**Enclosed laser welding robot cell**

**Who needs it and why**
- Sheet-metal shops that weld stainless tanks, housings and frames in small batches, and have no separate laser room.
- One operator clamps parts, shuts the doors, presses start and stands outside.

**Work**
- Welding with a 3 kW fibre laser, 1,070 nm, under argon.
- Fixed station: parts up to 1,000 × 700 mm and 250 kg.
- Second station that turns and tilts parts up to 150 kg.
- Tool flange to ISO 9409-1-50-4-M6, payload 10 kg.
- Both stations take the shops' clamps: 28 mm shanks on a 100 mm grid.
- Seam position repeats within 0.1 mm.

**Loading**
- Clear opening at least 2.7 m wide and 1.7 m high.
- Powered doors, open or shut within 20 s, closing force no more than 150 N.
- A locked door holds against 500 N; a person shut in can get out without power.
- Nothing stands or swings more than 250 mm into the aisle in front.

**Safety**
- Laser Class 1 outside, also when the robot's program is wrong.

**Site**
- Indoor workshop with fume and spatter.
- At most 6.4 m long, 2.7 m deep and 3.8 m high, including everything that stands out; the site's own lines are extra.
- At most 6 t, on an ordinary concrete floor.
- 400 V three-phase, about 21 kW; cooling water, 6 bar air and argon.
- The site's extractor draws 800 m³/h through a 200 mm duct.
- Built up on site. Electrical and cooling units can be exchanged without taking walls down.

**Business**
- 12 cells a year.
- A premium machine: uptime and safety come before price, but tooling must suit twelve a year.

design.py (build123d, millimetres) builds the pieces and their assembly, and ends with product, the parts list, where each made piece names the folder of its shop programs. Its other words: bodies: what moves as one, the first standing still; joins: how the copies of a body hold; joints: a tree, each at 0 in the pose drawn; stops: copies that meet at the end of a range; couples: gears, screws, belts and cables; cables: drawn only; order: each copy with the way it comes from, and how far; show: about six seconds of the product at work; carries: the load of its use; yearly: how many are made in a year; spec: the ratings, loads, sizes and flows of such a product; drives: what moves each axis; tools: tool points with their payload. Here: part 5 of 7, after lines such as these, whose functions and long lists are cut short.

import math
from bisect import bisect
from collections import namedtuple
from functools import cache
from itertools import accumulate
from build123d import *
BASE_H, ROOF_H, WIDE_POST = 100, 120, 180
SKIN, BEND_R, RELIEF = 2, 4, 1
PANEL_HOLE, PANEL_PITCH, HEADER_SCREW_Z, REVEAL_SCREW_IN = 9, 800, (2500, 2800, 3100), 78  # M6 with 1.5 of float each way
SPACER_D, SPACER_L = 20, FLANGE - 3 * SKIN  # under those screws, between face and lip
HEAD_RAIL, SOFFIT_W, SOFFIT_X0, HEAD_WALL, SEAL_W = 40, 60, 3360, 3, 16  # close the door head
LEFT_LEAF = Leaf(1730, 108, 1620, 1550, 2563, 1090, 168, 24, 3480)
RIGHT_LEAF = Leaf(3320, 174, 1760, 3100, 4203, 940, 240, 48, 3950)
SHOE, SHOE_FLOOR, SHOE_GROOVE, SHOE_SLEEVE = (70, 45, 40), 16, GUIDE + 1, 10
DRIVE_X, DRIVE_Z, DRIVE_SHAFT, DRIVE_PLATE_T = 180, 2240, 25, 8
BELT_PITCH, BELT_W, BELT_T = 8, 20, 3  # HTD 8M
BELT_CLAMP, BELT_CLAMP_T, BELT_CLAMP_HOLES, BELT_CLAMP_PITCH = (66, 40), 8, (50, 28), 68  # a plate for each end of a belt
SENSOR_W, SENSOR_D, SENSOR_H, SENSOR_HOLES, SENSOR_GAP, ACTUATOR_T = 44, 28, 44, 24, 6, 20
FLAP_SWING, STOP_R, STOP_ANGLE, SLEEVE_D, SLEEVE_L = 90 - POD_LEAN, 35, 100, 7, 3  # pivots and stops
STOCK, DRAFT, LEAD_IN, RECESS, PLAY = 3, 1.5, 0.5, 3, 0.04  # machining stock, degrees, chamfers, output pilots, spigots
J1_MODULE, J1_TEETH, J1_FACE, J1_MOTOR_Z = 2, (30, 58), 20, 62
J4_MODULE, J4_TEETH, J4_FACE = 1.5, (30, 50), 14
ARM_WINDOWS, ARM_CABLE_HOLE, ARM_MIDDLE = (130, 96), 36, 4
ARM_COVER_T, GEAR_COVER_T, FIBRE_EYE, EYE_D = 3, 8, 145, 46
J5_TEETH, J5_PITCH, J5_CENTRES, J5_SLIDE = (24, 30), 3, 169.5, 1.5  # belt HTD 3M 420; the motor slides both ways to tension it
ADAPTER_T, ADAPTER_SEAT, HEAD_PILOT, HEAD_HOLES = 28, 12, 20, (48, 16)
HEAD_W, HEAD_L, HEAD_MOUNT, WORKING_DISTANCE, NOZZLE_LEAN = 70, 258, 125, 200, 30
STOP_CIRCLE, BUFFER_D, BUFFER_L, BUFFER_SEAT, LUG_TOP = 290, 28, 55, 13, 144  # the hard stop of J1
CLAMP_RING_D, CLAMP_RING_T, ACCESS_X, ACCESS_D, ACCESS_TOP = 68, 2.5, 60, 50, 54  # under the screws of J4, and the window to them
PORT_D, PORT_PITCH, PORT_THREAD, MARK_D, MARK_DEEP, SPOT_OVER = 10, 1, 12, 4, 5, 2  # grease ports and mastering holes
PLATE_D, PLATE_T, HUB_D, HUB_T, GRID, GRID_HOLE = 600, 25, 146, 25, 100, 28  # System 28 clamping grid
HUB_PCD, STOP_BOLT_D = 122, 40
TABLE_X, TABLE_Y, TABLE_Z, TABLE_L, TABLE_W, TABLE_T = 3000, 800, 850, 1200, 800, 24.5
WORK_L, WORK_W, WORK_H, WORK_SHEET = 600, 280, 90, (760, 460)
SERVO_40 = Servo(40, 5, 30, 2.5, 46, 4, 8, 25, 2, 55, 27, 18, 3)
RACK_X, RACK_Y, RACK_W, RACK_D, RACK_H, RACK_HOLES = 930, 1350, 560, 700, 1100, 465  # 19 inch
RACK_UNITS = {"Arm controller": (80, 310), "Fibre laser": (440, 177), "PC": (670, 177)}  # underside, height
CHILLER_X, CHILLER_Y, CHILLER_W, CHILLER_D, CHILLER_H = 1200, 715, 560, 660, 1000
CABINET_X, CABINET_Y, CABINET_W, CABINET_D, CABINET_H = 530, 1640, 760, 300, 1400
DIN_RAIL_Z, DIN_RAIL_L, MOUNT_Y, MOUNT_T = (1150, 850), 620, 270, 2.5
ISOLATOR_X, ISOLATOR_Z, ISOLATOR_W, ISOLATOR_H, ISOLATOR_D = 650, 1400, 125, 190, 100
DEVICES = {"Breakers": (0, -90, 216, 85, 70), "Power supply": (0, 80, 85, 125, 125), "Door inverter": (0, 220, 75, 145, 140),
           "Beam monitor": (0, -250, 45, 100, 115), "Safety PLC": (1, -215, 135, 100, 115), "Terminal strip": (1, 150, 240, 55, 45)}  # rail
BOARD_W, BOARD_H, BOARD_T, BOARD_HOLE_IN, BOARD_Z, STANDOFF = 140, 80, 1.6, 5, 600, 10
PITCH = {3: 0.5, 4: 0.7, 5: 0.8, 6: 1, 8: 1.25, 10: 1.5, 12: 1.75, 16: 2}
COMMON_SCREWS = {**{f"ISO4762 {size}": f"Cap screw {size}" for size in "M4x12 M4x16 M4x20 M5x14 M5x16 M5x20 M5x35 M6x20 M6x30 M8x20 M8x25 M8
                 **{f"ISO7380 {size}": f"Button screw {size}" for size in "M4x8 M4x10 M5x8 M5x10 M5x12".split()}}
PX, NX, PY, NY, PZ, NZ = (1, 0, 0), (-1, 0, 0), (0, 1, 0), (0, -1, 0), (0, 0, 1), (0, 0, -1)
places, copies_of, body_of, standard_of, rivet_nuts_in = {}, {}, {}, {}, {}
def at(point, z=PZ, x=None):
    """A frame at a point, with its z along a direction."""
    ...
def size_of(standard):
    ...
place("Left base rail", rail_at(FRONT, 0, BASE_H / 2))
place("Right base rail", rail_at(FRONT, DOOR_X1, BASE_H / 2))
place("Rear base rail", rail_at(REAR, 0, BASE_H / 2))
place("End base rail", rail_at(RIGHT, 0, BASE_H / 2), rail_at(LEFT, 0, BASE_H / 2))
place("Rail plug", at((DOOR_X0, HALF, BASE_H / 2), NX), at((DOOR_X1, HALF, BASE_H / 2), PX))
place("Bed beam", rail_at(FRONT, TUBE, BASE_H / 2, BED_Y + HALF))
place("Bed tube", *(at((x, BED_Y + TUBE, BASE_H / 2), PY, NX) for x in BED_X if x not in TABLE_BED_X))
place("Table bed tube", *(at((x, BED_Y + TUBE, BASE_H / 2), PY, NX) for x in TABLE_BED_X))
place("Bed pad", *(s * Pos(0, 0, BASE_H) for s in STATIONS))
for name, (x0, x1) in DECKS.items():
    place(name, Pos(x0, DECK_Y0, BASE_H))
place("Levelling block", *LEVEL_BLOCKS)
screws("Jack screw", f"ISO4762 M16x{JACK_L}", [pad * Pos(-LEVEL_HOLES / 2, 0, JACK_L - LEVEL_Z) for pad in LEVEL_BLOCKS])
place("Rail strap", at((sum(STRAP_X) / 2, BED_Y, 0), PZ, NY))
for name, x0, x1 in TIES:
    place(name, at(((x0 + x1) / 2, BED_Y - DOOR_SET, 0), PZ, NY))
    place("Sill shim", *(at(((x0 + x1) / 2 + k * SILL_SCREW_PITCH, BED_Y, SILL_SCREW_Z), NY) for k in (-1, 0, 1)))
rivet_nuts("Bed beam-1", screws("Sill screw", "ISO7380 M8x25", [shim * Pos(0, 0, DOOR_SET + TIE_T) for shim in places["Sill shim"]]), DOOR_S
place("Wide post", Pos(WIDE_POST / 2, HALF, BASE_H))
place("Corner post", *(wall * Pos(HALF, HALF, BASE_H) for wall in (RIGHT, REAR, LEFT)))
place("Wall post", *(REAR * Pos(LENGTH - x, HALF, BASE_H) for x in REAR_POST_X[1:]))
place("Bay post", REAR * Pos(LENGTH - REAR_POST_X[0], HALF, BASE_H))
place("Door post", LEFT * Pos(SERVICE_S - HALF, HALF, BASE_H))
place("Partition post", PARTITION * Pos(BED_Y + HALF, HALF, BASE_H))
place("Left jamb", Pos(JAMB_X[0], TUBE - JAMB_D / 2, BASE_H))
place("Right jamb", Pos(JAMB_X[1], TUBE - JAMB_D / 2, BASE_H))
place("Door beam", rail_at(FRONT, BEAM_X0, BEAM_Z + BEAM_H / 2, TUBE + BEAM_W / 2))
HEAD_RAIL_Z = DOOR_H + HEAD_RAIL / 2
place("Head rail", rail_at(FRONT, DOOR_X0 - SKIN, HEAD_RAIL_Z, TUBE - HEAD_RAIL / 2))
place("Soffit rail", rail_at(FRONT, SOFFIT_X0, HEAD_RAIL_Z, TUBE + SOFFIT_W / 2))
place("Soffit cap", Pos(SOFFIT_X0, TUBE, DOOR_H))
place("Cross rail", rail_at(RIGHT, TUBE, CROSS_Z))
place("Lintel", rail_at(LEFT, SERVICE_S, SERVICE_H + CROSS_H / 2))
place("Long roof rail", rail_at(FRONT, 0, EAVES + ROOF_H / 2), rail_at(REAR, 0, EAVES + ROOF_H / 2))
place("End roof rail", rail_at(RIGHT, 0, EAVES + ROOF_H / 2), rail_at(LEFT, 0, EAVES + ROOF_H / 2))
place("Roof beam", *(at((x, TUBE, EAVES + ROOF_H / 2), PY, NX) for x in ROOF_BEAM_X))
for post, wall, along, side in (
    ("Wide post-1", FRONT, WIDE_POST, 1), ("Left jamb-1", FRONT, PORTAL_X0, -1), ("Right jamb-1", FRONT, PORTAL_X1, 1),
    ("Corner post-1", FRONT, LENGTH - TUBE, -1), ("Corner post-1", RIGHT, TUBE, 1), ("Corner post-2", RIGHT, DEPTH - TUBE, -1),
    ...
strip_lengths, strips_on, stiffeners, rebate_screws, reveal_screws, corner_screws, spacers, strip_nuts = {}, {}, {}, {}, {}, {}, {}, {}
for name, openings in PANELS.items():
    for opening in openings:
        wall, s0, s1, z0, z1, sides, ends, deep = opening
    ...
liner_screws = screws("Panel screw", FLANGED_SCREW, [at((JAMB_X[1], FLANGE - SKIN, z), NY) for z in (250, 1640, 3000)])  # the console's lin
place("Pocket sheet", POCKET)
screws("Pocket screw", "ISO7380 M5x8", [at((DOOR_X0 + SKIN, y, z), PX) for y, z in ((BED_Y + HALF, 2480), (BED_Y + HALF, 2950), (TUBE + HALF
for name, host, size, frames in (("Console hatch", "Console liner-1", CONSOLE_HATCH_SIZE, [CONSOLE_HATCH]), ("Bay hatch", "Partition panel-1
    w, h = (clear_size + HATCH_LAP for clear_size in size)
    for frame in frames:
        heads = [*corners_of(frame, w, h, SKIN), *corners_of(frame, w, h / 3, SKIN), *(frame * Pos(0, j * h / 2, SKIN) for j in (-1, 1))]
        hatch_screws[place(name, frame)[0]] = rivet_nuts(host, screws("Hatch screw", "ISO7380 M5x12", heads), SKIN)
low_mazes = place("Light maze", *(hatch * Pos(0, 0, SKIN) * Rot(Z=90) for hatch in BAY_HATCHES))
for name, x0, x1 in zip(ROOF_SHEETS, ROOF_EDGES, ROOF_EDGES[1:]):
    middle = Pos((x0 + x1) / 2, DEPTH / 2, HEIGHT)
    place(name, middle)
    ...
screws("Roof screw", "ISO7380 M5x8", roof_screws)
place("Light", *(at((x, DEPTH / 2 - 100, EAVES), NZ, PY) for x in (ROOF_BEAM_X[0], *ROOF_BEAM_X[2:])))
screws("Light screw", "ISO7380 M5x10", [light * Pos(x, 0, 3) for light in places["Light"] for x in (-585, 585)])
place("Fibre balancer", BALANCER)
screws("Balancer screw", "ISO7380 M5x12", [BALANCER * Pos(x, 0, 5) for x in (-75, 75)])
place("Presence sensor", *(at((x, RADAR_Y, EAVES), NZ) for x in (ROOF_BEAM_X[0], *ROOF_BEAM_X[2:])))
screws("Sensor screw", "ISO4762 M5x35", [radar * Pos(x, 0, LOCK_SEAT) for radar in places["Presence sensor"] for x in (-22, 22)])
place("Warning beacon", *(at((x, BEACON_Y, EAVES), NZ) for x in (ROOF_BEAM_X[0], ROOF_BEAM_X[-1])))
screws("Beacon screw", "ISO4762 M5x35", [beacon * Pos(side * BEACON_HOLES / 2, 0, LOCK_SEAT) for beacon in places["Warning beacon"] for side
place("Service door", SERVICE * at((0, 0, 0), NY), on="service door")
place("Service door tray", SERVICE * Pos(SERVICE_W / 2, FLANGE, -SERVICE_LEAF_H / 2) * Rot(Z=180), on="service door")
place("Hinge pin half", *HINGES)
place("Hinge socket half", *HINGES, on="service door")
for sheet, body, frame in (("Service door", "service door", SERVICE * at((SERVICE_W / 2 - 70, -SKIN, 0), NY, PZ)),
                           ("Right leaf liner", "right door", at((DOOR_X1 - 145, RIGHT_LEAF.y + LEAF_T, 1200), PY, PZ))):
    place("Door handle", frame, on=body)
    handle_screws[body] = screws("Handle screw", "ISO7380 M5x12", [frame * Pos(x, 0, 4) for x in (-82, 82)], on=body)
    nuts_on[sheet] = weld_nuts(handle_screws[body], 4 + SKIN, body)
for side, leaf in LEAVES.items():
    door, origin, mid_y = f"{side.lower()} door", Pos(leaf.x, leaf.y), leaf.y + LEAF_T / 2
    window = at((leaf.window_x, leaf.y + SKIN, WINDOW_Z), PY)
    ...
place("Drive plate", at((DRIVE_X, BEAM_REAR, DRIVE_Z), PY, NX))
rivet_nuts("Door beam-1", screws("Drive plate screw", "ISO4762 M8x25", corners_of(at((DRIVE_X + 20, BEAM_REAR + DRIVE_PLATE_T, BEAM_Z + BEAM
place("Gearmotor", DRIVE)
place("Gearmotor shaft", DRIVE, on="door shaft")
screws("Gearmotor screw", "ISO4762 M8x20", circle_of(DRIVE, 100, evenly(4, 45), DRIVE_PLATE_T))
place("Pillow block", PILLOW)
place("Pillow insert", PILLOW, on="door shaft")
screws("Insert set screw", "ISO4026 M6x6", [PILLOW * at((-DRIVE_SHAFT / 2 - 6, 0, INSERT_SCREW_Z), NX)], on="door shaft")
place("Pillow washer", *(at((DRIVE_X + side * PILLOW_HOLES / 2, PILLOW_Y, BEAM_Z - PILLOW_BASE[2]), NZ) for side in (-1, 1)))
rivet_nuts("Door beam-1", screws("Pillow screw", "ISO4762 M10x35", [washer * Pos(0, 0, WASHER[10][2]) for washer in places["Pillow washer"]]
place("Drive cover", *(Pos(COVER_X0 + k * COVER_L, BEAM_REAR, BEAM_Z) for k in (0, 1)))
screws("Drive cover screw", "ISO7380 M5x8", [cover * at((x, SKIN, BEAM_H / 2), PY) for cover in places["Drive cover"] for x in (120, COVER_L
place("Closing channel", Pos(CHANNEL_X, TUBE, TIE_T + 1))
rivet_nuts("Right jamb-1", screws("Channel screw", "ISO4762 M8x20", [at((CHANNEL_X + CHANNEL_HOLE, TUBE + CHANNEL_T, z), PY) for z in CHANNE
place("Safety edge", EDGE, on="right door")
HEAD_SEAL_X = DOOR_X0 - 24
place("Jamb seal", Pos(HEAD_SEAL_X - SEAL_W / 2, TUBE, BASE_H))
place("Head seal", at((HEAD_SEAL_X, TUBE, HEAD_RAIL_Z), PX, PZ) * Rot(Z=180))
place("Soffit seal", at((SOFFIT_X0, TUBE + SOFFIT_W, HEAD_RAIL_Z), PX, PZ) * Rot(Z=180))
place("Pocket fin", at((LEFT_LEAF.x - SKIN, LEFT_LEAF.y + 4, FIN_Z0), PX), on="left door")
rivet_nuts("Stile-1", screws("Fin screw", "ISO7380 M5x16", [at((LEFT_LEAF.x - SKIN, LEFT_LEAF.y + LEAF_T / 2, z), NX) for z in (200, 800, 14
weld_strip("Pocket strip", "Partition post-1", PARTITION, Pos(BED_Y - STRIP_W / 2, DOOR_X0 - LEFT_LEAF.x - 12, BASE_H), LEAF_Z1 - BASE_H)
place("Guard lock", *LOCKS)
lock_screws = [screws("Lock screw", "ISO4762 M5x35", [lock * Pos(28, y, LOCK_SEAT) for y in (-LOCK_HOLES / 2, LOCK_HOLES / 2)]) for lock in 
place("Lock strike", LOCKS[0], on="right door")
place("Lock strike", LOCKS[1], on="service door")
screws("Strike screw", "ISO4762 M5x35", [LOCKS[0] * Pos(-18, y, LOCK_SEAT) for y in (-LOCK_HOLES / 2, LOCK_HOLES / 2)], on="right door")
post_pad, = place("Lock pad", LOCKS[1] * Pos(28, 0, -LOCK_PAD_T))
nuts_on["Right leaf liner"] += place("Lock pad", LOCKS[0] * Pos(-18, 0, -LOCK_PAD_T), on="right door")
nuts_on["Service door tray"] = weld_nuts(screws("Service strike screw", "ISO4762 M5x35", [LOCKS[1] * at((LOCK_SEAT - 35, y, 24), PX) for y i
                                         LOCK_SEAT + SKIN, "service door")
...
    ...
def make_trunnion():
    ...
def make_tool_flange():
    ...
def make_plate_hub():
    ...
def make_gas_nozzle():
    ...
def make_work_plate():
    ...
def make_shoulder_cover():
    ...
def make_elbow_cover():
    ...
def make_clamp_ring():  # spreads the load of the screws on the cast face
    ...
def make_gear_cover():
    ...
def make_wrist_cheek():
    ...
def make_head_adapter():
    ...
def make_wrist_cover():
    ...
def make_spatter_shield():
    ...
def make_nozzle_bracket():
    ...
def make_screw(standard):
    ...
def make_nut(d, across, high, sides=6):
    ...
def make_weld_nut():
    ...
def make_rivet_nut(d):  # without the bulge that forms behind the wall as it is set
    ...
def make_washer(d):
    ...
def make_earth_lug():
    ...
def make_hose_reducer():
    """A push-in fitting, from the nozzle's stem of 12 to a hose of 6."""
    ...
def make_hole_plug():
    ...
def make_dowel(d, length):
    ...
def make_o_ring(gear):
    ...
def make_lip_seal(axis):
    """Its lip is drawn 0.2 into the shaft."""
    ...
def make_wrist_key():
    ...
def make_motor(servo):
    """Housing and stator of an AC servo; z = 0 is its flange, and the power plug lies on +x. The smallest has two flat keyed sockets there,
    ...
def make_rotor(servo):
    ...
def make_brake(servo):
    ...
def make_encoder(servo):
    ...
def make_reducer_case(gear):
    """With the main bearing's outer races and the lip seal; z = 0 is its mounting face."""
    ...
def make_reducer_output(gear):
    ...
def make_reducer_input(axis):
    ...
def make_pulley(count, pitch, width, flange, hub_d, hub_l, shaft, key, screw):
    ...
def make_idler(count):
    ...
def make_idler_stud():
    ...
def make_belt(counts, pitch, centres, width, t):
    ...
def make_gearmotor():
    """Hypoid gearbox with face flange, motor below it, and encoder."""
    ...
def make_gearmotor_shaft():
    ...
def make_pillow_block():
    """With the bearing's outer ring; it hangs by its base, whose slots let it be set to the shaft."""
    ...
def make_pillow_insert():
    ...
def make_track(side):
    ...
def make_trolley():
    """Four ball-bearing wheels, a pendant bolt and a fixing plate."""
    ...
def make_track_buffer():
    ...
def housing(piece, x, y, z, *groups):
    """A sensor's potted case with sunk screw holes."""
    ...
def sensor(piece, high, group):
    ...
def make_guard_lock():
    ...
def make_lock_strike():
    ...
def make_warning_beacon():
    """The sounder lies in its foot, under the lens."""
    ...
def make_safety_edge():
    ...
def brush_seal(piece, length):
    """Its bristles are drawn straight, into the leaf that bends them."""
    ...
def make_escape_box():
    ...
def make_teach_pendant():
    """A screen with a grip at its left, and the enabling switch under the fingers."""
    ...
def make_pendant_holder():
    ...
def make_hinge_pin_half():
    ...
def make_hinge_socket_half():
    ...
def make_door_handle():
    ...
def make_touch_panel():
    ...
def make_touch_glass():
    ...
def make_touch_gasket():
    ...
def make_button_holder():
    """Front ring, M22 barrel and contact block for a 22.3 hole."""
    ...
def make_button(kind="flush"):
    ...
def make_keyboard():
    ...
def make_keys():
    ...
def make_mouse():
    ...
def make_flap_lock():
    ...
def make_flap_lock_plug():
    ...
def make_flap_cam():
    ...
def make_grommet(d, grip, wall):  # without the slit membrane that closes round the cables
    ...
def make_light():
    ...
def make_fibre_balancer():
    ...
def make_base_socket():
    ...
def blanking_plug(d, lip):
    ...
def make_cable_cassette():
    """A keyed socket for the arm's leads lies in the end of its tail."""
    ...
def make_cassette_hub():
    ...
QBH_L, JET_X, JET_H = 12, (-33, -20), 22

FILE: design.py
def make_welding_head():
    """Collimator with water unions, body with camera port, focusing tube, and the block with cover glass and cross-jet, which blows toward +x into the open."""
    mount = at((0, HEAD_W / 2, HEAD_MOUNT), PY)
    with BuildPart() as part:
        rod(50, -QBH_L, 0)
        extrude(oblong(HEAD_W, HEAD_W, 5), 45)
        rod(58, 45, HEAD_L - 33)
        extrude(Plane.XY.offset(HEAD_MOUNT - 40) * oblong(HEAD_W, HEAD_W, 5), 110)
        extrude(Plane.XY.offset(HEAD_L - 33) * oblong(HEAD_W, HEAD_W, 5), 33)
        rod(HEAD_PILOT - PLAY, 0, 4, mount)
        rod(36, HEAD_W / 2, 85, at((0, 0, HEAD_MOUNT + 45), PX))
        rod(10, HEAD_W / 2, 50, *(at((x, 0, 30), NY) for x in (-15, 15)))
        block(JET_X, (-22, 22), (HEAD_L, HEAD_L + JET_H))
        bore(38, HEAD_L - 58, HEAD_L)
        block((-24, HEAD_W / 2), (-22, 22), (HEAD_L - 9, HEAD_L - 3), Mode.SUBTRACT)
        bore(20, -QBH_L, 20)
        bore(6, 0, 13.5, *seen_from("Welding head", places["Flange dowel"][1:]))
        clear(part, "Welding head", "Head screw", sunk=12)
        for group in ("Shield screw", "Nozzle bracket screw"):
            d, length = size_of(standard_of[group])
            bore(d, -length - 2, 0, *seen_from("Welding head", places[group]))
    return part.part


def make_cover_glass_drawer():
    with BuildPart() as part:
        block((-24, HEAD_W / 2), (-22, 22), (HEAD_L - 9, HEAD_L - 3))
        block((HEAD_W / 2, HEAD_W / 2 + 8), (-26, 26), (HEAD_L - 13, HEAD_L))
    return part.part


FIBRE_END = -60


def make_fibre_plug():  # QBH bayonet
    return turned([(0, 20), (10, 20), (10, -QBH_L), (17, -QBH_L), (17, -35), (13, -38), (13, FIBRE_END + 10), (8, FIBRE_END), (0, FIBRE_END)])


def make_workpiece():
    """A stainless tank on its base sheet, tacked, its lid still to be welded."""
    with BuildPart() as part:
        extrude(oblong(*WORK_SHEET, 10), 3)
        extrude(oblong(WORK_L, WORK_W, 12), WORK_H)
        extrude(Plane.XY.offset(3) * oblong(WORK_L - 4, WORK_W - 4, 10), WORK_H - 5, mode=Mode.SUBTRACT)
        bore(40, 3, WORK_H, Pos(200, 0))
    return part.part


def make_table_clamp():
    with BuildPart() as part:
        rod(GRID_HOLE - 0.04, -TABLE_T, 40)
        block((-10, 85), (-9, 9), (22, 38))
        rod(12, 3, 52, Pos(72, 0))
        rod(24, 3, 8, Pos(72, 0))
        rod(32, 46, 56, Pos(72, 0))
    return part.part


def make_stop_bolt():
    shank, head = (GRID_HOLE - PLAY) / 2, STOP_BOLT_D / 2
    return turned([(0, -TABLE_T), (shank - 1, -TABLE_T), (shank, 1 - TABLE_T), (shank, 0), (head, 0), (head, 19), (head - 1, 20), (0, 20)])


def feet(builder, piece, w, y0, y1):
    for side in (-1, 1):
        block(sorted((side * (w / 2 - 5), side * (w / 2 + 35))), (y0 + 25, y1 - 25), (0, 4))
    clear(builder, piece, "Equipment screw")


def make_rack():
    with BuildPart() as part:
        for z in (0, RACK_H - 30):
            block((-RACK_W / 2, RACK_W / 2), (0, RACK_D), (z, z + 30))
        for side in (-1, 1):
            x = sorted((side * 225, side * RACK_W / 2))
            for y in (0, RACK_D - 40):
                block(x, (y, y + 40), (0, RACK_H))
            for z, _ in RACK_UNITS.values():
                block(sorted((side * 195, side * 240)), (5, RACK_D), (z - 4, z))
        bore(6, -20, 0, *seen_from("Rack", places["Rack screw"]))
        feet(part, "Rack", RACK_W, 0, RACK_D)
    return part.part


def make_rack_unit(piece):
    high = RACK_UNITS[piece][1]
    with BuildPart() as part:
        block((-241.3, 241.3), (-3, 0), (0, high))  # 19 inch front
        block((-222, 222), (0, 600), (0, high - 2))
        for x in (-205, 195):
            block((x, x + 10), (-35, -3), (40, high - 40))
            block((x, x + 10), (-25, -3), (50, high - 50), Mode.SUBTRACT)
        for z in range(40, high - 40, 22):
            block((-170, 40), (-3, 0), (z, z + 8), Mode.SUBTRACT)
        rod(30, 3, 18, at((130, 0, high / 2), NY))
        clear(part, piece, "Rack screw")
    return part.part


def make_chiller():
    with BuildPart() as part:
        extrude(oblong(CHILLER_W, CHILLER_D, 20), CHILLER_H)
        for z in range(150, 700, 50):
            block((-220, 220), (-CHILLER_D / 2, 8 - CHILLER_D / 2), (z, z + 22), Mode.SUBTRACT)
        feet(part, "Chiller", CHILLER_W, -CHILLER_D / 2, CHILLER_D / 2)
    return part.part


def make_cabinet():
    half = CABINET_W / 2
    with BuildPart() as part:
        block((-half, half), (0, CABINET_D), (0, CABINET_H))
        block((2 - half, half - 2), (10, CABINET_D - 2), (100, CABINET_H - 2), Mode.SUBTRACT)
        block((25 - half, half - 25), (0, 10), (125, CABINET_H - 25), Mode.SUBTRACT)
        bosses = seen_from("Cabinet", places["Mounting screw"])
        rod(22, MOUNT_Y - CABINET_D - MOUNT_T + 1, -MOUNT_T, *bosses)
        bore(8, -20, 0, *bosses)
        bore(6, -13, 0, *seen_from("Cabinet", places["Cabinet door screw"]))
        bore(GROMMET_HOLE, -3, 0, CABINET_INLET)
        bore(LOOM_HOLE, -3, 0, *CABINET_OUTLETS)
        feet(part, "Cabinet", CABINET_W, 0, CABINET_D)
    return part.part


def make_cabinet_door():
    with BuildPart() as part:
        block((3 - CABINET_W / 2, CABINET_W / 2 - 3), (-2, 0), (103, CABINET_H - 3))
        for z in range(200, 360, 30):
            block((-110, 110), (-2, 0), (z, z + 8), Mode.SUBTRACT)
        clear(part, "Cabinet door", "Cabinet door screw")
    return part.part


def make_din_rail():  # EN 60715, 35 x 7.5
    with BuildPart() as part:
        extrude(Plane.YZ * outline((-13.5, 0), (13.5, 0), (13.5, 6.5), (17.5, 6.5), (17.5, 7.5), (12.5, 7.5), (12.5, 1), (-12.5, 1), (-12.5, 7.5), (-17.5, 7.5), (-17.5, 6.5), (-13.5, 6.5)),
                DIN_RAIL_L / 2, both=True)
        clear(part, "DIN rail", "Rail screw")
    return part.part


def make_device(w, h, deep):
    """A case with terminal shoulders, and a clip that grips the rail's lips."""
    with BuildPart() as part:
        block((-w / 2, w / 2), (-h / 2, h / 2), (-4, 0.7 * deep))
        block((-w / 2, w / 2), (-h / 4, h / 4), (0, deep))
        block((-w / 2, w / 2), (-17.5, 17.5), (-1, 0), Mode.SUBTRACT)
        block((-w / 2, w / 2), (-15, 15), (-4, 0), Mode.SUBTRACT)
        with Locations((0, 0, 0.7 * deep)):
            with GridLocations(14, 0.75 * h, int(w / 15), 2):
                Hole(2.5, 6)
    return part.part


def make_main_switch():
    with BuildPart() as part:
        extrude(oblong(ISOLATOR_W, ISOLATOR_H, 8), ISOLATOR_D)
        fillet(part.edges().group_by(Axis.Z)[-1], 5)
        rod(36, ISOLATOR_H / 2, ISOLATOR_H / 2 + 25, *(at((x, 0, 45), NY) for x in (-30, 30)))  # cable glands
        bore(5, -12, -SKIN, *seen_from("Main switch", places["Main switch screw"]))
    return part.part


def make_main_switch_handle():
    with BuildPart() as part:
        rod(66, 0, 12)
        extrude(oblong(14, 70, 5), 34)
    return part.part


def make_gas_panel():
    """Two regulators with gauges and two solenoid valves, on one plate."""
    with BuildPart() as part:
        extrude(oblong(300, 200, 8), 10)
        for x in (-70, 50):
            block((x - 25, x + 25), (-55, 45), (3, 55))
            rod(46, 55, 75, Pos(x, 10))
            block((x + 25, x + 60), (0, 45), (3, 45))
        bore(5, -10 - SKIN, 0, *seen_from("Gas panel", places["Gas panel screw"]))
    return part.part


# ================================================================ assembly
def copies(piece, shape=None):
    shape = shape or make_screw(standard_of[piece])
    return [frame * shape for frame in places[piece]]


if __name__ == "__main__":
    assembly = Compound(children=[
        *copies("Left base rail", make_left_base_rail()),  # Left base rail
        *copies("Right base rail", make_right_base_rail()),  # Right base rail
        *copies("Rear base rail", make_rear_base_rail()),  # Rear base rail
        *copies("End base rail", make_end_base_rail()),  # End base rail
        *copies("Rail plug", make_rail_plug()),  # Rail plug
        *copies("Bed beam", make_bed_beam()),  # Bed beam
        *copies("Bed tube", make_bed_tube()),  # Bed tube
        *copies("Table bed tube", make_table_bed_tube()),  # Table bed tube
        *copies("Bed pad", make_bed_pad()),  # Bed pad
        *copies("Bay deck", make_bay_deck()),  # Bay deck
        *copies("Middle deck", make_middle_deck()),  # Middle deck
        *copies("Right deck", make_right_deck()),  # Right deck
        *copies("Levelling block", make_levelling_block()),  # Levelling block
        *copies("Jack screw"),  # Jack screw
        *copies("Cleat", make_cleat()),  # Cleat
        *copies("Long tie", make_long_tie()),  # Long tie
        *copies("Short tie", make_short_tie()),  # Short tie
        *copies("Rail strap", make_rail_strap()),  # Rail strap
        *copies("Sill shim", make_sill_shim()),  # Sill shim
        *copies("Sill screw"),  # Sill screw
        *copies("Wide post", make_wide_post()),  # Wide post
        *copies("Corner post", make_corner_post()),  # Corner post
        *copies("Wall post", make_wall_post()),  # Wall post
        *copies("Bay post", make_bay_post()),  # Bay post
        *copies("Door post", make_door_post()),  # Door post
        *copies("Partition post", make_partition_post()),  # Partition post
        *copies("Left jamb", make_left_jamb()),  # Left jamb
        *copies("Right jamb", make_right_jamb()),  # Right jamb

        *copies("Door beam", make_door_beam()),  # Door beam
        *copies("Head rail", make_head_rail()),  # Head rail
        *copies("Soffit rail", make_soffit_rail()),  # Soffit rail
        *copies("Soffit cap", make_soffit_cap()),  # Soffit cap
        *copies("Cross rail", make_cross_rail()),  # Cross rail
        *copies("Lintel", make_lintel()),  # Lintel
        *copies("Long roof rail", make_long_roof_rail()),  # Long roof rail
        *copies("End roof rail", make_end_roof_rail()),  # End roof rail
        *copies("Roof beam", make_roof_beam()),  # Roof beam
        *copies("Rivet nut M12", make_rivet_nut(12)),  # Rivet nut M12
        *copies("Cleat washer", make_washer(12)),  # Cleat washer
        *copies("Left panel", make_left_panel()),  # Left panel
        *copies("Panel screw"),  # Panel screw
        *copies("Corner screw"),  # Corner screw
        *copies("Panel spacer", turned(plain_ring(SPACER_D, PANEL_HOLE, 0, SPACER_L, 0.2))),  # Panel spacer
        *copies("Strip nut", make_nut(6, 11, 5)),  # Strip nut
        *copies("Stiffener", make_stiffener()),  # Stiffener
        *copies("Header panel", make_header_panel()),  # Header panel
        *copies("Console panel", make_console_panel()),  # Console panel
        *copies("Lower end panel", make_lower_end_panel()),  # Lower end panel
        *copies("Upper end panel", make_upper_end_panel()),  # Upper end panel
        *copies("Rear panel", make_rear_panel()),  # Rear panel
        *copies("Bay panel", make_bay_panel()),  # Bay panel
        *copies("Side panel", make_side_panel()),  # Side panel
        *copies("Transom panel", make_transom_panel()),  # Transom panel
        *copies("Partition panel", make_partition_panel()),  # Partition panel
        *copies("Header liner", make_header_liner()),  # Header liner
        *copies("Post strip", make_post_strip()),  # Post strip
        *copies("Lower post strip", make_lower_post_strip()),  # Lower post strip
        *copies("Upper post strip", make_upper_post_strip()),  # Upper post strip
        *copies("Transom strip", make_transom_strip()),  # Transom strip
        *copies("Header strip", make_header_strip()),  # Header strip
        *copies("Pocket strip", make_pocket_strip()),  # Pocket strip
        *copies("Left rail strip", make_left_rail_strip()),  # Left rail strip
        *copies("Header rail strip", make_header_rail_strip()),  # Header rail strip
        *copies("Console rail strip", make_console_rail_strip()),  # Console rail strip
        *copies("End rail strip", make_end_rail_strip()),  # End rail strip
        *copies("Rear rail strip", make_rear_rail_strip()),  # Rear rail strip
        *copies("Bay rail strip", make_bay_rail_strip()),  # Bay rail strip
        *copies("Side rail strip", make_side_rail_strip()),  # Side rail strip
        *copies("Pocket sheet", make_pocket_sheet()),  # Pocket sheet
        *copies("Console liner", make_console_liner()),  # Console liner
        *copies("Console hatch", make_console_hatch()),  # Console hatch
        *copies("Bay hatch", make_bay_hatch()),  # Bay hatch
        *copies("Lower end liner", make_lower_end_liner()),  # Lower end liner
        *copies("Upper end liner", make_upper_end_liner()),  # Upper end liner
        *copies("Rear liner", make_rear_liner()),  # Rear liner
        *copies("Vent roof sheet", make_vent_roof_sheet()),  # Vent roof sheet
        *copies("Light maze", make_light_maze()),  # Light maze
        *copies("Roof sheet", make_roof_sheet()),  # Roof sheet
        *copies("Fume roof sheet", make_fume_roof_sheet()),  # Fume roof sheet
        *copies("Fume spigot", make_fume_spigot()),  # Fume spigot
        *copies("Light", make_light()),  # Light
        *copies("Fibre balancer", make_fibre_balancer()),  # Fibre balancer
        *copies("Presence sensor", housing("Presence sensor", (-35, 35), (-35, 35), (0, 40), "Sensor screw")),  # Presence sensor
        *copies("Warning beacon", make_warning_beacon()),  # Warning beacon
        *copies("Service door", make_service_door()),  # Service door
        *copies("Service door tray", make_service_door_tray()),  # Service door tray
        *copies("Hinge pin half", make_hinge_pin_half()),  # Hinge pin half
        *copies("Hinge socket half", make_hinge_socket_half()),  # Hinge socket half
        *copies("Door handle", make_door_handle()),  # Door handle
        *copies("Weld nut", make_weld_nut()),  # Weld nut
        *copies("Left leaf skin", make_left_leaf_skin()),  # Left leaf skin
        *copies("Left leaf liner", make_left_leaf_liner()),  # Left leaf liner
        *copies("Stile", make_stile()),  # Stile
        *copies("Left bottom rail", make_left_bottom_rail()),  # Left bottom rail
        *copies("Left middle rail", make_left_middle_rail()),  # Left middle rail
        *copies("Left top rail", make_left_top_rail()),  # Left top rail
        *copies("Left window frame", make_left_window_frame()),  # Left window frame
        *copies("Left window", window_pane("Left")),  # Left window
        *copies("Left window gasket", make_left_window_gasket()),  # Left window gasket
        *copies("Left window clamp", make_left_window_clamp()),  # Left window clamp
        *copies("Guide shoe", make_guide_shoe()),  # Guide shoe
        *copies("Shoe sleeve", turned(plain_ring(SHOE_SLEEVE, 6.2, 0, SHOE_FLOOR, 0.1))),  # Shoe sleeve
        *copies("Shoe washer", make_washer(6)),  # Shoe washer
        *copies("Shoe screw"),  # Shoe screw
        *copies("Rivet nut M6", make_rivet_nut(6)),  # Rivet nut M6
        *copies("Light strip", make_light_strip()),  # Light strip
        *copies("Left floor guide", make_left_floor_guide()),  # Left floor guide
        *copies("Left track", make_track("Left")),  # Left track
        *copies("Trolley", make_trolley()),  # Trolley
        *copies("Track buffer", make_track_buffer()),  # Track buffer
        *copies("Track screw"),  # Track screw
        *copies("Rivet nut M8", make_rivet_nut(8)),  # Rivet nut M8
        *copies("Left pulley", make_pulley(LEFT_LEAF.teeth, BELT_PITCH, BELT_W + 1, 1.5, 44, 16, DRIVE_SHAFT, 8, 6)),  # Left pulley
        *copies("Pulley set screw"),  # Pulley set screw
        *copies("Left belt", make_belt([LEFT_LEAF.teeth] * 2, BELT_PITCH, LEFT_LEAF.idler_x - DRIVE_X, BELT_W, BELT_T)),  # Left belt
        *copies("Left idler", make_idler(LEFT_LEAF.teeth)),  # Left idler
        *copies("Idler stud", make_idler_stud()),  # Idler stud
        *copies("Idler bracket", make_idler_bracket()),  # Idler bracket
        *copies("Idler nut", make_nut(12, 18, 10.8)),  # Idler nut
        *copies("Idler guard", make_idler_guard()),  # Idler guard
        *copies("Left belt bracket", make_left_belt_bracket()),  # Left belt bracket
        *copies("Belt clamp", plate("Belt clamp", oblong(*BELT_CLAMP, 2), BELT_CLAMP_T, ["Belt clamp screw"])),  # Belt clamp
        *copies("Right leaf skin", make_right_leaf_skin()),  # Right leaf skin
        *copies("Right leaf liner", make_right_leaf_liner()),  # Right leaf liner
        *copies("Right bottom rail", make_right_bottom_rail()),  # Right bottom rail
        *copies("Right middle rail", make_right_middle_rail()),  # Right middle rail
        *copies("Right top rail", make_right_top_rail()),  # Right top rail
        *copies("Right window frame", make_right_window_frame()),  # Right window frame
        *copies("Right window", window_pane("Right")),  # Right window
        *copies("Right window gasket", make_right_window_gasket()),  # Right window gasket
        *copies("Right window clamp", make_right_window_clamp()),  # Right window clamp
        *copies("Right floor guide", make_right_floor_guide()),  # Right floor guide
        *copies("Right track", make_track("Right")),  # Right track
        *copies("Right pulley", make_pulley(RIGHT_LEAF.teeth, BELT_PITCH, BELT_W + 1, 1.5, 44, 16, DRIVE_SHAFT, 8, 6)),  # Right pulley
        *copies("Right belt", make_belt([RIGHT_LEAF.teeth] * 2, BELT_PITCH, RIGHT_LEAF.idler_x - DRIVE_X, BELT_W, BELT_T)),  # Right belt
        *copies("Right idler", make_idler(RIGHT_LEAF.teeth)),  # Right idler
        *copies("Right belt bracket", make_right_belt_bracket()),  # Right belt bracket
        *copies("Drive plate", make_drive_plate()),  # Drive plate
        *copies("Gearmotor", make_gearmotor()),  # Gearmotor
        *copies("Gearmotor shaft", make_gearmotor_shaft()),  # Gearmotor shaft
        *copies("Pillow block", make_pillow_block()),  # Pillow block
        *copies("Pillow insert", make_pillow_insert()),  # Pillow insert
        *copies("Insert set screw"),  # Insert set screw
        *copies("Pillow washer", make_washer(10)),  # Pillow washer
        *copies("Rivet nut M10", make_rivet_nut(10)),  # Rivet nut M10
        *copies("Drive cover", make_drive_cover()),  # Drive cover
        *copies("Closing channel", make_closing_channel()),  # Closing channel
        *copies("Safety edge", make_safety_edge()),  # Safety edge
        *copies("Jamb seal", brush_seal("Jamb seal", HEAD_RAIL_Z + SEAL_W / 2 - BASE_H)),  # Jamb seal
        *copies("Head seal", brush_seal("Head seal", LEFT_LEAF.x + LEFT_LEAF.width - HEAD_SEAL_X)),  # Head seal
        *copies("Soffit seal", brush_seal("Soffit seal", RIGHT_LEAF.x + RIGHT_LEAF.width - SOFFIT_X0)),  # Soffit seal
        *copies("Pocket fin", make_pocket_fin()),  # Pocket fin
        *copies("Fin screw"),  # Fin screw
        *copies("Lock pad", make_lock_pad()),  # Lock pad
        *copies("Guard lock", make_guard_lock()),  # Guard lock
        *copies("Lock strike", make_lock_strike()),  # Lock strike
        *copies("Escape box", make_escape_box()),  # Escape box
        *copies("Escape button", make_button("mushroom")),  # Escape button
        *copies("Door switch", sensor("Door switch", SENSOR_H, "Switch screw")),  # Door switch
        *copies("Edge receiver", sensor("Edge receiver", SENSOR_H, "Switch screw")),  # Edge receiver
        *copies("Switch bracket", make_switch_bracket()),  # Switch bracket
        *copies("Switch actuator", sensor("Switch actuator", ACTUATOR_T, "Actuator screw")),  # Switch actuator
        *copies("Touch panel", make_touch_panel()),  # Touch panel
        *copies("Touch glass", make_touch_glass()),  # Touch glass
        *copies("Touch gasket", make_touch_gasket()),  # Touch gasket
        *copies("Screen clamp", make_screen_clamp()),  # Screen clamp
        *copies("Button holder", make_button_holder()),  # Button holder
        *copies("Mode selector", make_button("lever")),  # Mode selector
        *copies("Ring nut", turned(plain_ring(29, 22, 0, 7))),  # Ring nut
        *copies("Start button", make_button()),  # Start button
        *copies("Stop button", make_button()),  # Stop button
        *copies("Reset button", make_button()),  # Reset button
        *copies("Key selector", make_button("key")),  # Key selector
        *copies("Emergency stop", make_button("mushroom")),  # Emergency stop
        *copies("Pod shell", make_pod_shell()),  # Pod shell
        *copies("Pod side", make_pod_side()),  # Pod side
        *copies("Pod back", make_pod_back()),  # Pod back
        *copies("Pod ear", make_pod_ear()),  # Pod ear
        *copies("Mouse flap", make_mouse_flap()),  # Mouse flap
        *copies("Mouse", make_mouse()),  # Mouse
        *copies("Flap sleeve", turned(plain_ring(SLEEVE_D, 5.2, 0, SLEEVE_L, 0.1))),  # Flap sleeve
        *copies("Keyboard", make_keyboard()),  # Keyboard
        *copies("Keys", make_keys()),  # Keys
        *copies("Keyboard screw"),  # Keyboard screw
        *copies("Rivet nut M3", make_rivet_nut(3)),  # Rivet nut M3
        *copies("Flap lock", make_flap_lock()),  # Flap lock
        *copies("Flap lock nut", make_nut(12, 14, 3)),  # Flap lock nut
        *copies("Flap lock plug", make_flap_lock_plug()),  # Flap lock plug
        *copies("Flap cam", make_flap_cam()),  # Flap cam
        *copies("Flap keeper", make_flap_keeper()),  # Flap keeper
        *copies("Pedestal foot", make_pedestal_foot()),  # Pedestal foot
        *copies("Pedestal column", make_pedestal_column()),  # Pedestal column
        *copies("Pedestal top", make_pedestal_top()),  # Pedestal top
        *copies("Gusset", make_gusset()),  # Gusset
        *copies("Pedestal bolt"),  # Pedestal bolt
        *copies("Pedestal washer", make_washer(16)),  # Pedestal washer
        *copies("Stand bolt"),  # Stand bolt
        *copies("Foot dowel", make_dowel(10, 20)),  # Foot dowel
        *copies("Table top", make_table_top()),  # Table top
        *copies("Table foot", make_table_foot()),  # Table foot
        *copies("Table leg", make_table_leg()),  # Table leg
        *copies("Long apron", make_long_apron()),  # Long apron
        *copies("Short apron", make_short_apron()),  # Short apron
        *copies("Table bolt"),  # Table bolt
        *copies("Workpiece", make_workpiece()),  # Workpiece
        *copies("Table clamp", make_table_clamp()),  # Table clamp
        *copies("Stop bolt", make_stop_bolt()),  # Stop bolt
        *copies("J1 reducer case", make_reducer_case(DRIVES["J1"].reducer)),  # J1 reducer case
        *copies("J1 reducer output", make_reducer_output(DRIVES["J1"].reducer)),  # J1 reducer output
        *copies("J1 reducer input", make_reducer_input("J1")),  # J1 reducer input
        *copies("J1 O-ring", make_o_ring(DRIVES["J1"].reducer)),  # J1 O-ring
        *copies("J1 motor", make_motor(DRIVES["J1"].servo)),  # J1 motor
        *copies("J1 brake", make_brake(DRIVES["J1"].servo)),  # J1 brake
        *copies("J1 encoder", make_encoder(DRIVES["J1"].servo)),  # J1 encoder
        *copies("J1 rotor", make_rotor(DRIVES["J1"].servo)),  # J1 rotor
        *copies("J1 output screw"),  # J1 output screw
        *copies("J2 reducer case", make_reducer_case(DRIVES["J2"].reducer)),  # J2 reducer case
        *copies("J2 reducer output", make_reducer_output(DRIVES["J2"].reducer)),  # J2 reducer output
        *copies("J2 reducer input", make_reducer_input("J2")),  # J2 reducer input
        *copies("J2 O-ring", make_o_ring(DRIVES["J2"].reducer)),  # J2 O-ring
        *copies("J2 motor", make_motor(DRIVES["J2"].servo)),  # J2 motor
        *copies("J2 brake", make_brake(DRIVES["J2"].servo)),  # J2 brake
        *copies("J2 encoder", make_encoder(DRIVES["J2"].servo)),  # J2 encoder
        *copies("J2 rotor", make_rotor(DRIVES["J2"].servo)),  # J2 rotor
        *copies("J3 reducer case", make_reducer_case(DRIVES["J3"].reducer)),  # J3 reducer case
        *copies("J3 reducer output", make_reducer_output(DRIVES["J3"].reducer)),  # J3 reducer output
        *copies("J3 reducer input", make_reducer_input("J3")),  # J3 reducer input
        *copies("J3 O-ring", make_o_ring(DRIVES["J3"].reducer)),  # J3 O-ring
        *copies("J3 motor", make_motor(DRIVES["J3"].servo)),  # J3 motor
        *copies("J3 brake", make_brake(DRIVES["J3"].servo)),  # J3 brake
        *copies("J3 encoder", make_encoder(DRIVES["J3"].servo)),  # J3 encoder
        *copies("J3 rotor", make_rotor(DRIVES["J3"].servo)),  # J3 rotor
        *copies("J4 reducer case", make_reducer_case(DRIVES["J4"].reducer)),  # J4 reducer case
        *copies("J4 reducer output", make_reducer_output(DRIVES["J4"].reducer)),  # J4 reducer output
        *copies("J4 reducer input", make_reducer_input("J4")),  # J4 reducer input
        *copies("J4 O-ring", make_o_ring(DRIVES["J4"].reducer)),  # J4 O-ring
        *copies("J4 motor", make_motor(DRIVES["J4"].servo)),  # J4 motor
        *copies("J4 brake", make_brake(DRIVES["J4"].servo)),  # J4 brake
        *copies("J4 encoder", make_encoder(DRIVES["J4"].servo)),  # J4 encoder
        *copies("J4 rotor", make_rotor(DRIVES["J4"].servo)),  # J4 rotor
        *copies("J4 output screw"),  # J4 output screw
        *copies("J5 reducer case", make_reducer_case(DRIVES["J5"].reducer)),  # J5 reducer case
        *copies("J5 reducer output", make_reducer_output(DRIVES["J5"].reducer)),  # J5 reducer output
        *copies("J5 reducer input", make_reducer_input("J5")),  # J5 reducer input
        *copies("J5 O-ring", make_o_ring(DRIVES["J5"].reducer)),  # J5 O-ring
        *copies("J5 motor", make_motor(DRIVES["J5"].servo)),  # J5 motor
        *copies("J5 brake", make_brake(DRIVES["J5"].servo)),  # J5 brake
        *copies("J5 encoder", make_encoder(DRIVES["J5"].servo)),  # J5 encoder
        *copies("J5 rotor", make_rotor(DRIVES["J5"].servo)),  # J5 rotor
        *copies("Square nut", make_nut(4, 7, 3.2, 4)),  # Square nut
        *copies("J6 reducer case", make_reducer_case(DRIVES["J6"].reducer)),  # J6 reducer case
        *copies("J6 reducer output", make_reducer_output(DRIVES["J6"].reducer)),  # J6 reducer output
        *copies("J6 reducer input", make_reducer_input("J6")),  # J6 reducer input
        *copies("J6 O-ring", make_o_ring(DRIVES["J6"].reducer)),  # J6 O-ring
        *copies("J6 motor", make_motor(DRIVES["J6"].servo)),  # J6 motor
        *copies("J6 brake", make_brake(DRIVES["J6"].servo)),  # J6 brake
        *copies("J6 encoder", make_encoder(DRIVES["J6"].servo)),  # J6 encoder
        *copies("J6 rotor", make_rotor(DRIVES["J6"].servo)),  # J6 rotor
        *copies("J6 case screw"),  # J6 case screw
        *copies("J6 output screw"),  # J6 output screw
        *copies("J6 input screw"),  # J6 input screw
        *copies("Tilt reducer case", make_reducer_case(DRIVES["Tilt"].reducer)),  # Tilt reducer case
        *copies("Tilt reducer output", make_reducer_output(DRIVES["Tilt"].reducer)),  # Tilt reducer output
        *copies("Tilt reducer input", make_reducer_input("Tilt")),  # Tilt reducer input
        *copies("Tilt O-ring", make_o_ring(DRIVES["Tilt"].reducer)),  # Tilt O-ring
        *copies("Tilt motor", make_motor(DRIVES["Tilt"].servo)),  # Tilt motor
        *copies("Tilt brake", make_brake(DRIVES["Tilt"].servo)),  # Tilt brake
        *copies("Tilt encoder", make_encoder(DRIVES["Tilt"].servo)),  # Tilt encoder
        *copies("Tilt rotor", make_rotor(DRIVES["Tilt"].servo)),  # Tilt rotor
        *copies("Tilt output screw"),  # Tilt output screw
        *copies("Turn reducer case", make_reducer_case(DRIVES["Turn"].reducer)),  # Turn reducer case
        *copies("Turn reducer output", make_reducer_output(DRIVES["Turn"].reducer)),  # Turn reducer output
        *copies("Turn reducer input", make_reducer_input("Turn")),  # Turn reducer input
        *copies("Turn O-ring", make_o_ring(DRIVES["Turn"].reducer)),  # Turn O-ring
        *copies("Turn motor", make_motor(DRIVES["Turn"].servo)),  # Turn motor
        *copies("Turn brake", make_brake(DRIVES["Turn"].servo)),  # Turn brake
        *copies("Turn encoder", make_encoder(DRIVES["Turn"].servo)),  # Turn encoder
        *copies("Turn rotor", make_rotor(DRIVES["Turn"].servo)),  # Turn rotor
        *copies("J2 output washer", make_washer(10)),  # J2 output washer
        *copies("J3 output washer", make_washer(8)),  # J3 output washer
        *copies("J5 motor washer", make_washer(4)),  # J5 motor washer
        *copies("Arm base", make_arm_base()),  # Arm base
        *copies("Base socket", make_base_socket()),  # Base socket
        *copies("Stop buffer", turned(plain_ring(BUFFER_D, 17, 0, BUFFER_L))),  # Stop buffer
        *copies("Buffer screw"),  # Buffer screw
        *copies("Grease plug", make_screw(f"ISO4026 M{PORT_D}x8")),  # Grease plug
        *copies("J1 tube seal", make_lip_seal("J1")),  # J1 tube seal
        *copies("J4 tube seal", make_lip_seal("J4")),  # J4 tube seal
        *copies("J5 shaft seal", make_lip_seal("J5")),  # J5 shaft seal
        *copies("Turret", make_turret()),  # Turret
        *copies("J1 gear", make_j1_gear()),  # J1 gear
        *copies("J1 gear screw"),  # J1 gear screw
        *copies("J1 pinion", make_j1_pinion()),  # J1 pinion
        *copies("J1 set screw"),  # J1 set screw
        *copies("J1 cable tube", make_j1_cable_tube()),  # J1 cable tube
        *copies("Lower arm", make_lower_arm()),  # Lower arm
        *copies("Shoulder cover", make_shoulder_cover()),  # Shoulder cover
        *copies("Elbow cover", make_elbow_cover()),  # Elbow cover
        *copies("Arm grommet", make_grommet(ARM_CABLE_HOLE, ARM_COVER_T, 2)),  # Arm grommet
        *copies("Hole plug", make_hole_plug()),  # Hole plug
        *copies("Elbow housing", make_elbow_housing()),  # Elbow housing
        *copies("Gear cover", make_gear_cover()),  # Gear cover
        *copies("Cover dowel", make_dowel(*PINS["Cover dowel"])),  # Cover dowel
        *copies("Eye grommet", make_grommet(EYE_D, GEAR_COVER_T, 2)),  # Eye grommet
        *copies("J4 gear", make_j4_gear()),  # J4 gear
        *copies("J4 pinion", make_j4_pinion()),  # J4 pinion
        *copies("J4 set screw"),  # J4 set screw
        *copies("J4 cable tube", make_j4_cable_tube()),  # J4 cable tube
        *copies("Forearm", make_forearm()),  # Forearm
        *copies("Core plug", blanking_plug(PLUG_D, 1.2)),  # Core plug
        *copies("Access plug", blanking_plug(ACCESS_D, 0)),  # Access plug
        *copies("Clamp ring", make_clamp_ring()),  # Clamp ring
        *copies("Motor pulley", make_pulley(J5_TEETH[0], J5_PITCH, 9.4, 0.8, 18, 6, SERVO_40.shaft, SERVO_40.key, 3)),  # Motor pulley
        *copies("J5 set screw"),  # J5 set screw
        *copies("Wrist pulley", make_pulley(J5_TEETH[1], J5_PITCH, 9.4, 0.8, 18, 6, SERVO_40.shaft, SERVO_40.key, 3)),  # Wrist pulley
        *copies("Wrist key", make_wrist_key()),  # Wrist key
        *copies("Wrist belt", make_belt(J5_TEETH, J5_PITCH, J5_CENTRES, 9, 1.3)),  # Wrist belt
        *copies("Wrist cheek", make_wrist_cheek()),  # Wrist cheek
        *copies("Wrist cover", make_wrist_cover()),  # Wrist cover
        *copies("Wrist housing", make_wrist_housing()),  # Wrist housing
        *copies("Motor plate", make_motor_plate()),  # Motor plate
        *copies("Trunnion", make_trunnion()),  # Trunnion
        *copies("Cable bush", make_grommet(18, JOURNAL_Z + JOURNAL_L + 3, 1.5)),  # Cable bush
        *copies("Cable cassette", make_cable_cassette()),  # Cable cassette
        *copies("Cassette hub", make_cassette_hub()),  # Cassette hub
        *copies("Bearing inner ring", turned(plain_ring(28.8, 25, 0, 7, 0.3))),  # Bearing inner ring
        *copies("Bearing outer ring", turned(plain_ring(37, 28.9, 0, 7, 0.3))),  # Bearing outer ring
        *copies("Tool flange", make_tool_flange()),  # Tool flange
        *copies("Flange dowel", make_dowel(6, 12)),  # Flange dowel
        *copies("Head adapter", make_head_adapter()),  # Head adapter
        *copies("Welding head", make_welding_head()),  # Welding head
        *copies("Cover glass drawer", make_cover_glass_drawer()),  # Cover glass drawer
        *copies("Fibre plug", make_fibre_plug()),  # Fibre plug
        *copies("Head screw"),  # Head screw
        *copies("Spatter shield", make_spatter_shield()),  # Spatter shield
        *copies("Nozzle bracket", make_nozzle_bracket()),  # Nozzle bracket
        *copies("Nozzle bracket screw"),  # Nozzle bracket screw
        *copies("Gas nozzle", make_gas_nozzle()),  # Gas nozzle
        *copies("Hose reducer", make_hose_reducer()),  # Hose reducer
        *copies("Nozzle screw"),  # Nozzle screw
        *copies("Tilt stand", make_tilt_stand()),  # Tilt stand
        *copies("Swing arm", make_swing_arm()),  # Swing arm
        *copies("Plate hub", make_plate_hub()),  # Plate hub
        *copies("Work plate", make_work_plate()),  # Work plate
        *copies("Plate dowel", make_dowel(*PINS["Plate dowel"])),  # Plate dowel
        *copies("Rack", make_rack()),  # Rack
        *copies("Chiller", make_chiller()),  # Chiller
        *copies("Cabinet", make_cabinet()),  # Cabinet
        *copies("Earth lug", make_earth_lug()),  # Earth lug
        *copies("Earth screw"),  # Earth screw
        *copies("Arm controller", make_rack_unit("Arm controller")),  # Arm controller
        *copies("Rack screw"),  # Rack screw
        *copies("Fibre laser", make_rack_unit("Fibre laser")),  # Fibre laser
        *copies("PC", make_rack_unit("PC")),  # PC
        *copies("Mounting plate", make_mounting_plate()),  # Mounting plate
        *copies("Mounting screw"),  # Mounting screw
        *copies("DIN rail", make_din_rail()),  # DIN rail
        *copies("Rivet nut M5", make_rivet_nut(5)),  # Rivet nut M5
        *copies("Breakers", make_device(*DEVICES["Breakers"][2:])),  # Breakers
        *copies("Power supply", make_device(*DEVICES["Power supply"][2:])),  # Power supply
        *copies("Door inverter", make_device(*DEVICES["Door inverter"][2:])),  # Door inverter
        *copies("Safety PLC", make_device(*DEVICES["Safety PLC"][2:])),  # Safety PLC
        *copies("Beam monitor", make_device(*DEVICES["Beam monitor"][2:])),  # Beam monitor
        *copies("Terminal strip", make_device(*DEVICES["Terminal strip"][2:])),  # Terminal strip
        *copies("Contactor", make_device(45, 85, 95)),  # Contactor
        *copies("Interlock board", make_interlock_board()),  # Interlock board
        *copies("Standoff", turned(plain_ring(4.2, 3, 0, STANDOFF, 0.1))),  # Standoff
        *copies("Board screw"),  # Board screw
        *copies("Cabinet door", make_cabinet_door()),  # Cabinet door
        *copies("Cabinet door screw"),  # Cabinet door screw
        *copies("Gas panel", make_gas_panel()),  # Gas panel
        *copies("Pendant holder", make_pendant_holder()),  # Pendant holder
        *copies("Teach pendant", make_teach_pendant()),  # Teach pendant
        *copies("Pendant stop", make_button("mushroom")),  # Pendant stop
        *copies("Main switch", make_main_switch()),  # Main switch
        *copies("Main switch handle", make_main_switch_handle()),  # Main switch handle
        *copies("Floor duct", make_floor_duct()),  # Floor duct
        *copies("Grommet", make_grommet(GROMMET_HOLE, SKIN, 3)),  # Grommet
        *copies("Loom grommet", make_grommet(LOOM_HOLE, SKIN, 3)),  # Loom grommet
        *copies("Cap screw M4x12"),  # Cap screw M4x12
        *copies("Cap screw M4x16"),  # Cap screw M4x16
        *copies("Cap screw M4x20"),  # Cap screw M4x20
        *copies("Cap screw M5x14"),  # Cap screw M5x14
        *copies("Cap screw M5x16"),  # Cap screw M5x16
        *copies("Cap screw M5x20"),  # Cap screw M5x20
        *copies("Cap screw M5x35"),  # Cap screw M5x35
        *copies("Cap screw M6x20"),  # Cap screw M6x20
        *copies("Cap screw M6x30"),  # Cap screw M6x30
        *copies("Cap screw M8x20"),  # Cap screw M8x20
        *copies("Cap screw M8x25"),  # Cap screw M8x25
        *copies("Cap screw M8x30"),  # Cap screw M8x30
        *copies("Cap screw M8x35"),  # Cap screw M8x35
        *copies("Cap screw M10x35"),  # Cap screw M10x35
        *copies("Cap screw M12x30"),  # Cap screw M12x30
        *copies("Button screw M4x8"),  # Button screw M4x8
        *copies("Button screw M4x10"),  # Button screw M4x10
        *copies("Button screw M5x8"),  # Button screw M5x8
        *copies("Button screw M5x10"),  # Button screw M5x10
        *copies("Button screw M5x12"),  # Button screw M5x12
    ])

# ================================================================ product: pieces
S235, DC01, IRON, A356, AL = "mild steel S235", "steel DC01", "cast iron", "aluminium A356", "aluminium 6061-T6"
BLACK, GREY, WHITE, STEEL = "#1d1d1e paint", "#b9bcc0 paint", "#e8e8e4 paint", "blackened steel"
MADE = [
    (S235, BLACK, "Left base rail, Right base rail, Rear base rail, End base rail, Rail plug, Bed beam, Bed tube, Table bed tube, Bed pad, Bay deck, Middle deck, Right deck, Cleat, "
                  "Long tie, Short tie, Left floor guide, Right floor guide, Wide post, Corner post, Wall post, Bay post, Door post, Partition post, Left jamb, Right jamb, Door beam, "
                  "Cross rail, Lintel, Long roof rail, End roof rail, Roof beam, Fume spigot, Stile, Left bottom rail, Left middle rail, Left top rail, Right bottom rail, Right middle rail, "
                  "Right top rail, Light strip, Left window frame, Right window frame, Left window clamp, Right window clamp, Levelling block, Head rail, Soffit rail, Soffit cap, Lock pad, "
                  "Rail strap, Closing channel"),
    (S235, BLACK, ", ".join(strip_lengths)),
    (DC01, BLACK, "Left panel, Header panel, Console panel, Lower end panel, Upper end panel, Rear panel, Bay panel, Side panel, Transom panel, Partition panel, Stiffener, Roof sheet, "
                  "Vent roof sheet, Fume roof sheet, Light maze, Service door, Service door tray, Left leaf skin, Right leaf skin, Left leaf liner, Right leaf liner, Drive cover, Console liner, "
                  "Console hatch, Bay hatch, Pocket sheet, Pocket fin"),
    (DC01, GREY, "Header liner, Lower end liner, Upper end liner, Rear liner, Floor duct"),
    (DC01, "#45464b paint", "Pod shell, Pod side, Mouse flap"),
    (S235, "#45464b paint", "Pod back, Pod ear, Flap keeper"),
    (DC01, "zinc steel", "Screen clamp, Idler guard"),
    (S235, "zinc steel", "Drive plate, Left belt bracket, Right belt bracket, Idler bracket, Switch bracket, Clamp ring, Sill shim"),
    ("galvanised steel DX51D", "zinc steel", "Mounting plate"),
    (S235, "#3c4048 paint", "Pedestal foot, Pedestal column, Pedestal top, Gusset, Table leg, Long apron, Short apron, Table foot"),
    (S235, STEEL, "Table top, Work plate"),
    (IRON, WHITE, "Arm base, Turret, Elbow housing, Tilt stand, Swing arm"),
    (A356, WHITE, "Lower arm, Forearm, Wrist housing"),
    ("steel C45", "steel", "J1 gear, J1 pinion, J4 gear, J4 pinion"),
    ("steel C45", STEEL, "Tool flange, Trunnion, Plate hub"),
    (AL, "aluminium", "J1 cable tube, J4 cable tube, Motor plate, Head adapter"),
    (AL, WHITE, "Gear cover, Wrist cheek"),
    ("aluminium 5052-H32", WHITE, "Shoulder cover, Elbow cover"),
    ("aluminium 5052-H32", "aluminium", "Nozzle bracket"),
    ("copper", "copper", "Spatter shield, Gas nozzle"),
    ("PA12", "#2b2b2e plastic", "Wrist cover"),
    ("acetal (POM)", "black plastic", "Guide shoe"),
    ("foam", "black rubber", "Left window gasket, Right window gasket"),
    ("FR4", "green plastic", "Interlock board"),
]
pieces = {name: {"folder": name.lower().replace(" ", "_"), "material": material, "finish": finish} for material, finish, names in MADE for name in names.split(", ")}

pieces |= {COMMON_SCREWS.get(standard, name): {"bought": standard} for name, standard in standard_of.items()}
pieces |= {f"{name} washer": {"bought": f"ISO7089 M{d}"} for name, d in WASHERS.items()}
pieces |= {name: {"bought": f"ISO2338 {d}x{length}"} for name, (d, length) in PINS.items()}
pieces |= {name: {"bought": standard} for name, standard in {
    "Idler nut": "ISO4032 M12", "Pedestal washer": "ISO7089 M16", "Cleat washer": "ISO7089 M12", "Pillow washer": "ISO7089 M10", "Foot dowel": "ISO2338 10x20", "Flange dowel": "ISO2338 6x12",
    "Bearing inner ring": "BEARING 6805", "Bearing outer ring": "BEARING 6805", "Standoff": f"STANDOFF M3x{STANDOFF}"}.items()}


def thread(d, frame, z0, z1, male=False, pitch=None):
    return {"male": male, "d": d, "pitch": pitch or PITCH[d], "from": list((frame * Pos(0, 0, z0)).position), "to": list((frame * Pos(0, 0, z1)).position)}


def tapped_for(piece, group, start, end):
    """A bought unit's threads for a group of screws, so far under their heads."""
    return [thread(size_of(standard_of[group])[0], frame, -start, -end) for frame in seen_from(piece, places[group])]


def buy(what, *parts, **more):
    """A bought unit and its parts: name, material, finish, grams, and threads if it has any."""
    for name, material, finish, grams, *threads in parts:
        pieces[name] = {"bought": what, "material": material, "finish": finish, "grams": grams, **({"threads": threads[0]} if threads else {}), **more}


HERE = Pos()
# axis: motor, its grams; reducer, its grams and ratio; rated and peak N m and degrees a second at the joint
RATINGS = {
    "J1": ("1.5 kW 4.8 N m 200 V", 7500, "hollow cycloidal reducer 52:1, 490 N m", 14600, 52, 380, 900, 285),
    "J2": ("2 kW 6.4 N m 200 V", 8400, "cycloidal reducer 121:1, 600 N m", 6300, 121, 600, 1100, 247),
    "J3": ("1 kW 3.2 N m 200 V", 3800, "cycloidal reducer 101:1, 245 N m", 3800, 101, 245, 450, 285),
    "J4": ("400 W 1.27 N m 200 V", 1800, "hollow strain wave reducer size 25, 50:1", 1450, 50, 39, 60, 392),
    "J5": ("100 W 0.32 N m 200 V", 700, "strain wave reducer size 17, 80:1", 680, 80, 22, 50, 272),
    "J6": ("100 W 0.32 N m 200 V", 700, "strain wave reducer size 17, 50:1", 680, 50, 11, 25, 700),
    "Tilt": ("2 kW 6.4 N m 200 V", 8400, "cycloidal reducer 121:1, 600 N m", 6300, 121, 600, 1500, 90),
    "Turn": ("1 kW 3.2 N m 200 V", 3800, "cycloidal reducer 101:1, 245 N m", 3800, 101, 245, 600, 120),
}
for axis, drive in DRIVES.items():
    motor, motor_g, reducer, reducer_g = RATINGS[axis][:4]
    gear, servo = drive.reducer, drive.servo
    buy(f"AC servo motor {motor} with 24 V brake and absolute encoder ({axis})", (f"{axis} motor", "steel", "#1c1c1e paint", 0.55 * motor_g),
        (f"{axis} rotor", "steel", "steel", 0.25 * motor_g, [thread(servo.tip, HERE, servo.reach, servo.reach - 2.6 * servo.tip)]),
        (f"{axis} brake", "steel", "#1c1c1e paint", 0.16 * motor_g), (f"{axis} encoder", "PBT", "#b3201a plastic", 0.04 * motor_g))
    gear_screws = [tapped_for(f"{axis} reducer input", f"{axis} gear screw", J1_FACE if axis == "J1" else J4_FACE, size_of(standard_of[f"{axis} gear screw"])[1] + 2)] if gear.hollow else []
    buy(f"{reducer}, with main bearing and lip seal ({axis})", (f"{axis} reducer case", "steel", STEEL, 0.26 * reducer_g),
        (f"{axis} reducer output", "steel", "steel", 0.65 * reducer_g, tapped_for(f"{axis} reducer output", f"{axis} output screw", drive.web, drive.web + 2.2 * gear.out_screw + 2)),
        (f"{axis} reducer input", "steel", "steel", 0.09 * reducer_g, *gear_screws))
    pieces[f"{axis} O-ring"] = {"bought": f"ORING {gear.pilot - 3}x2", "material": "rubber NBR"}
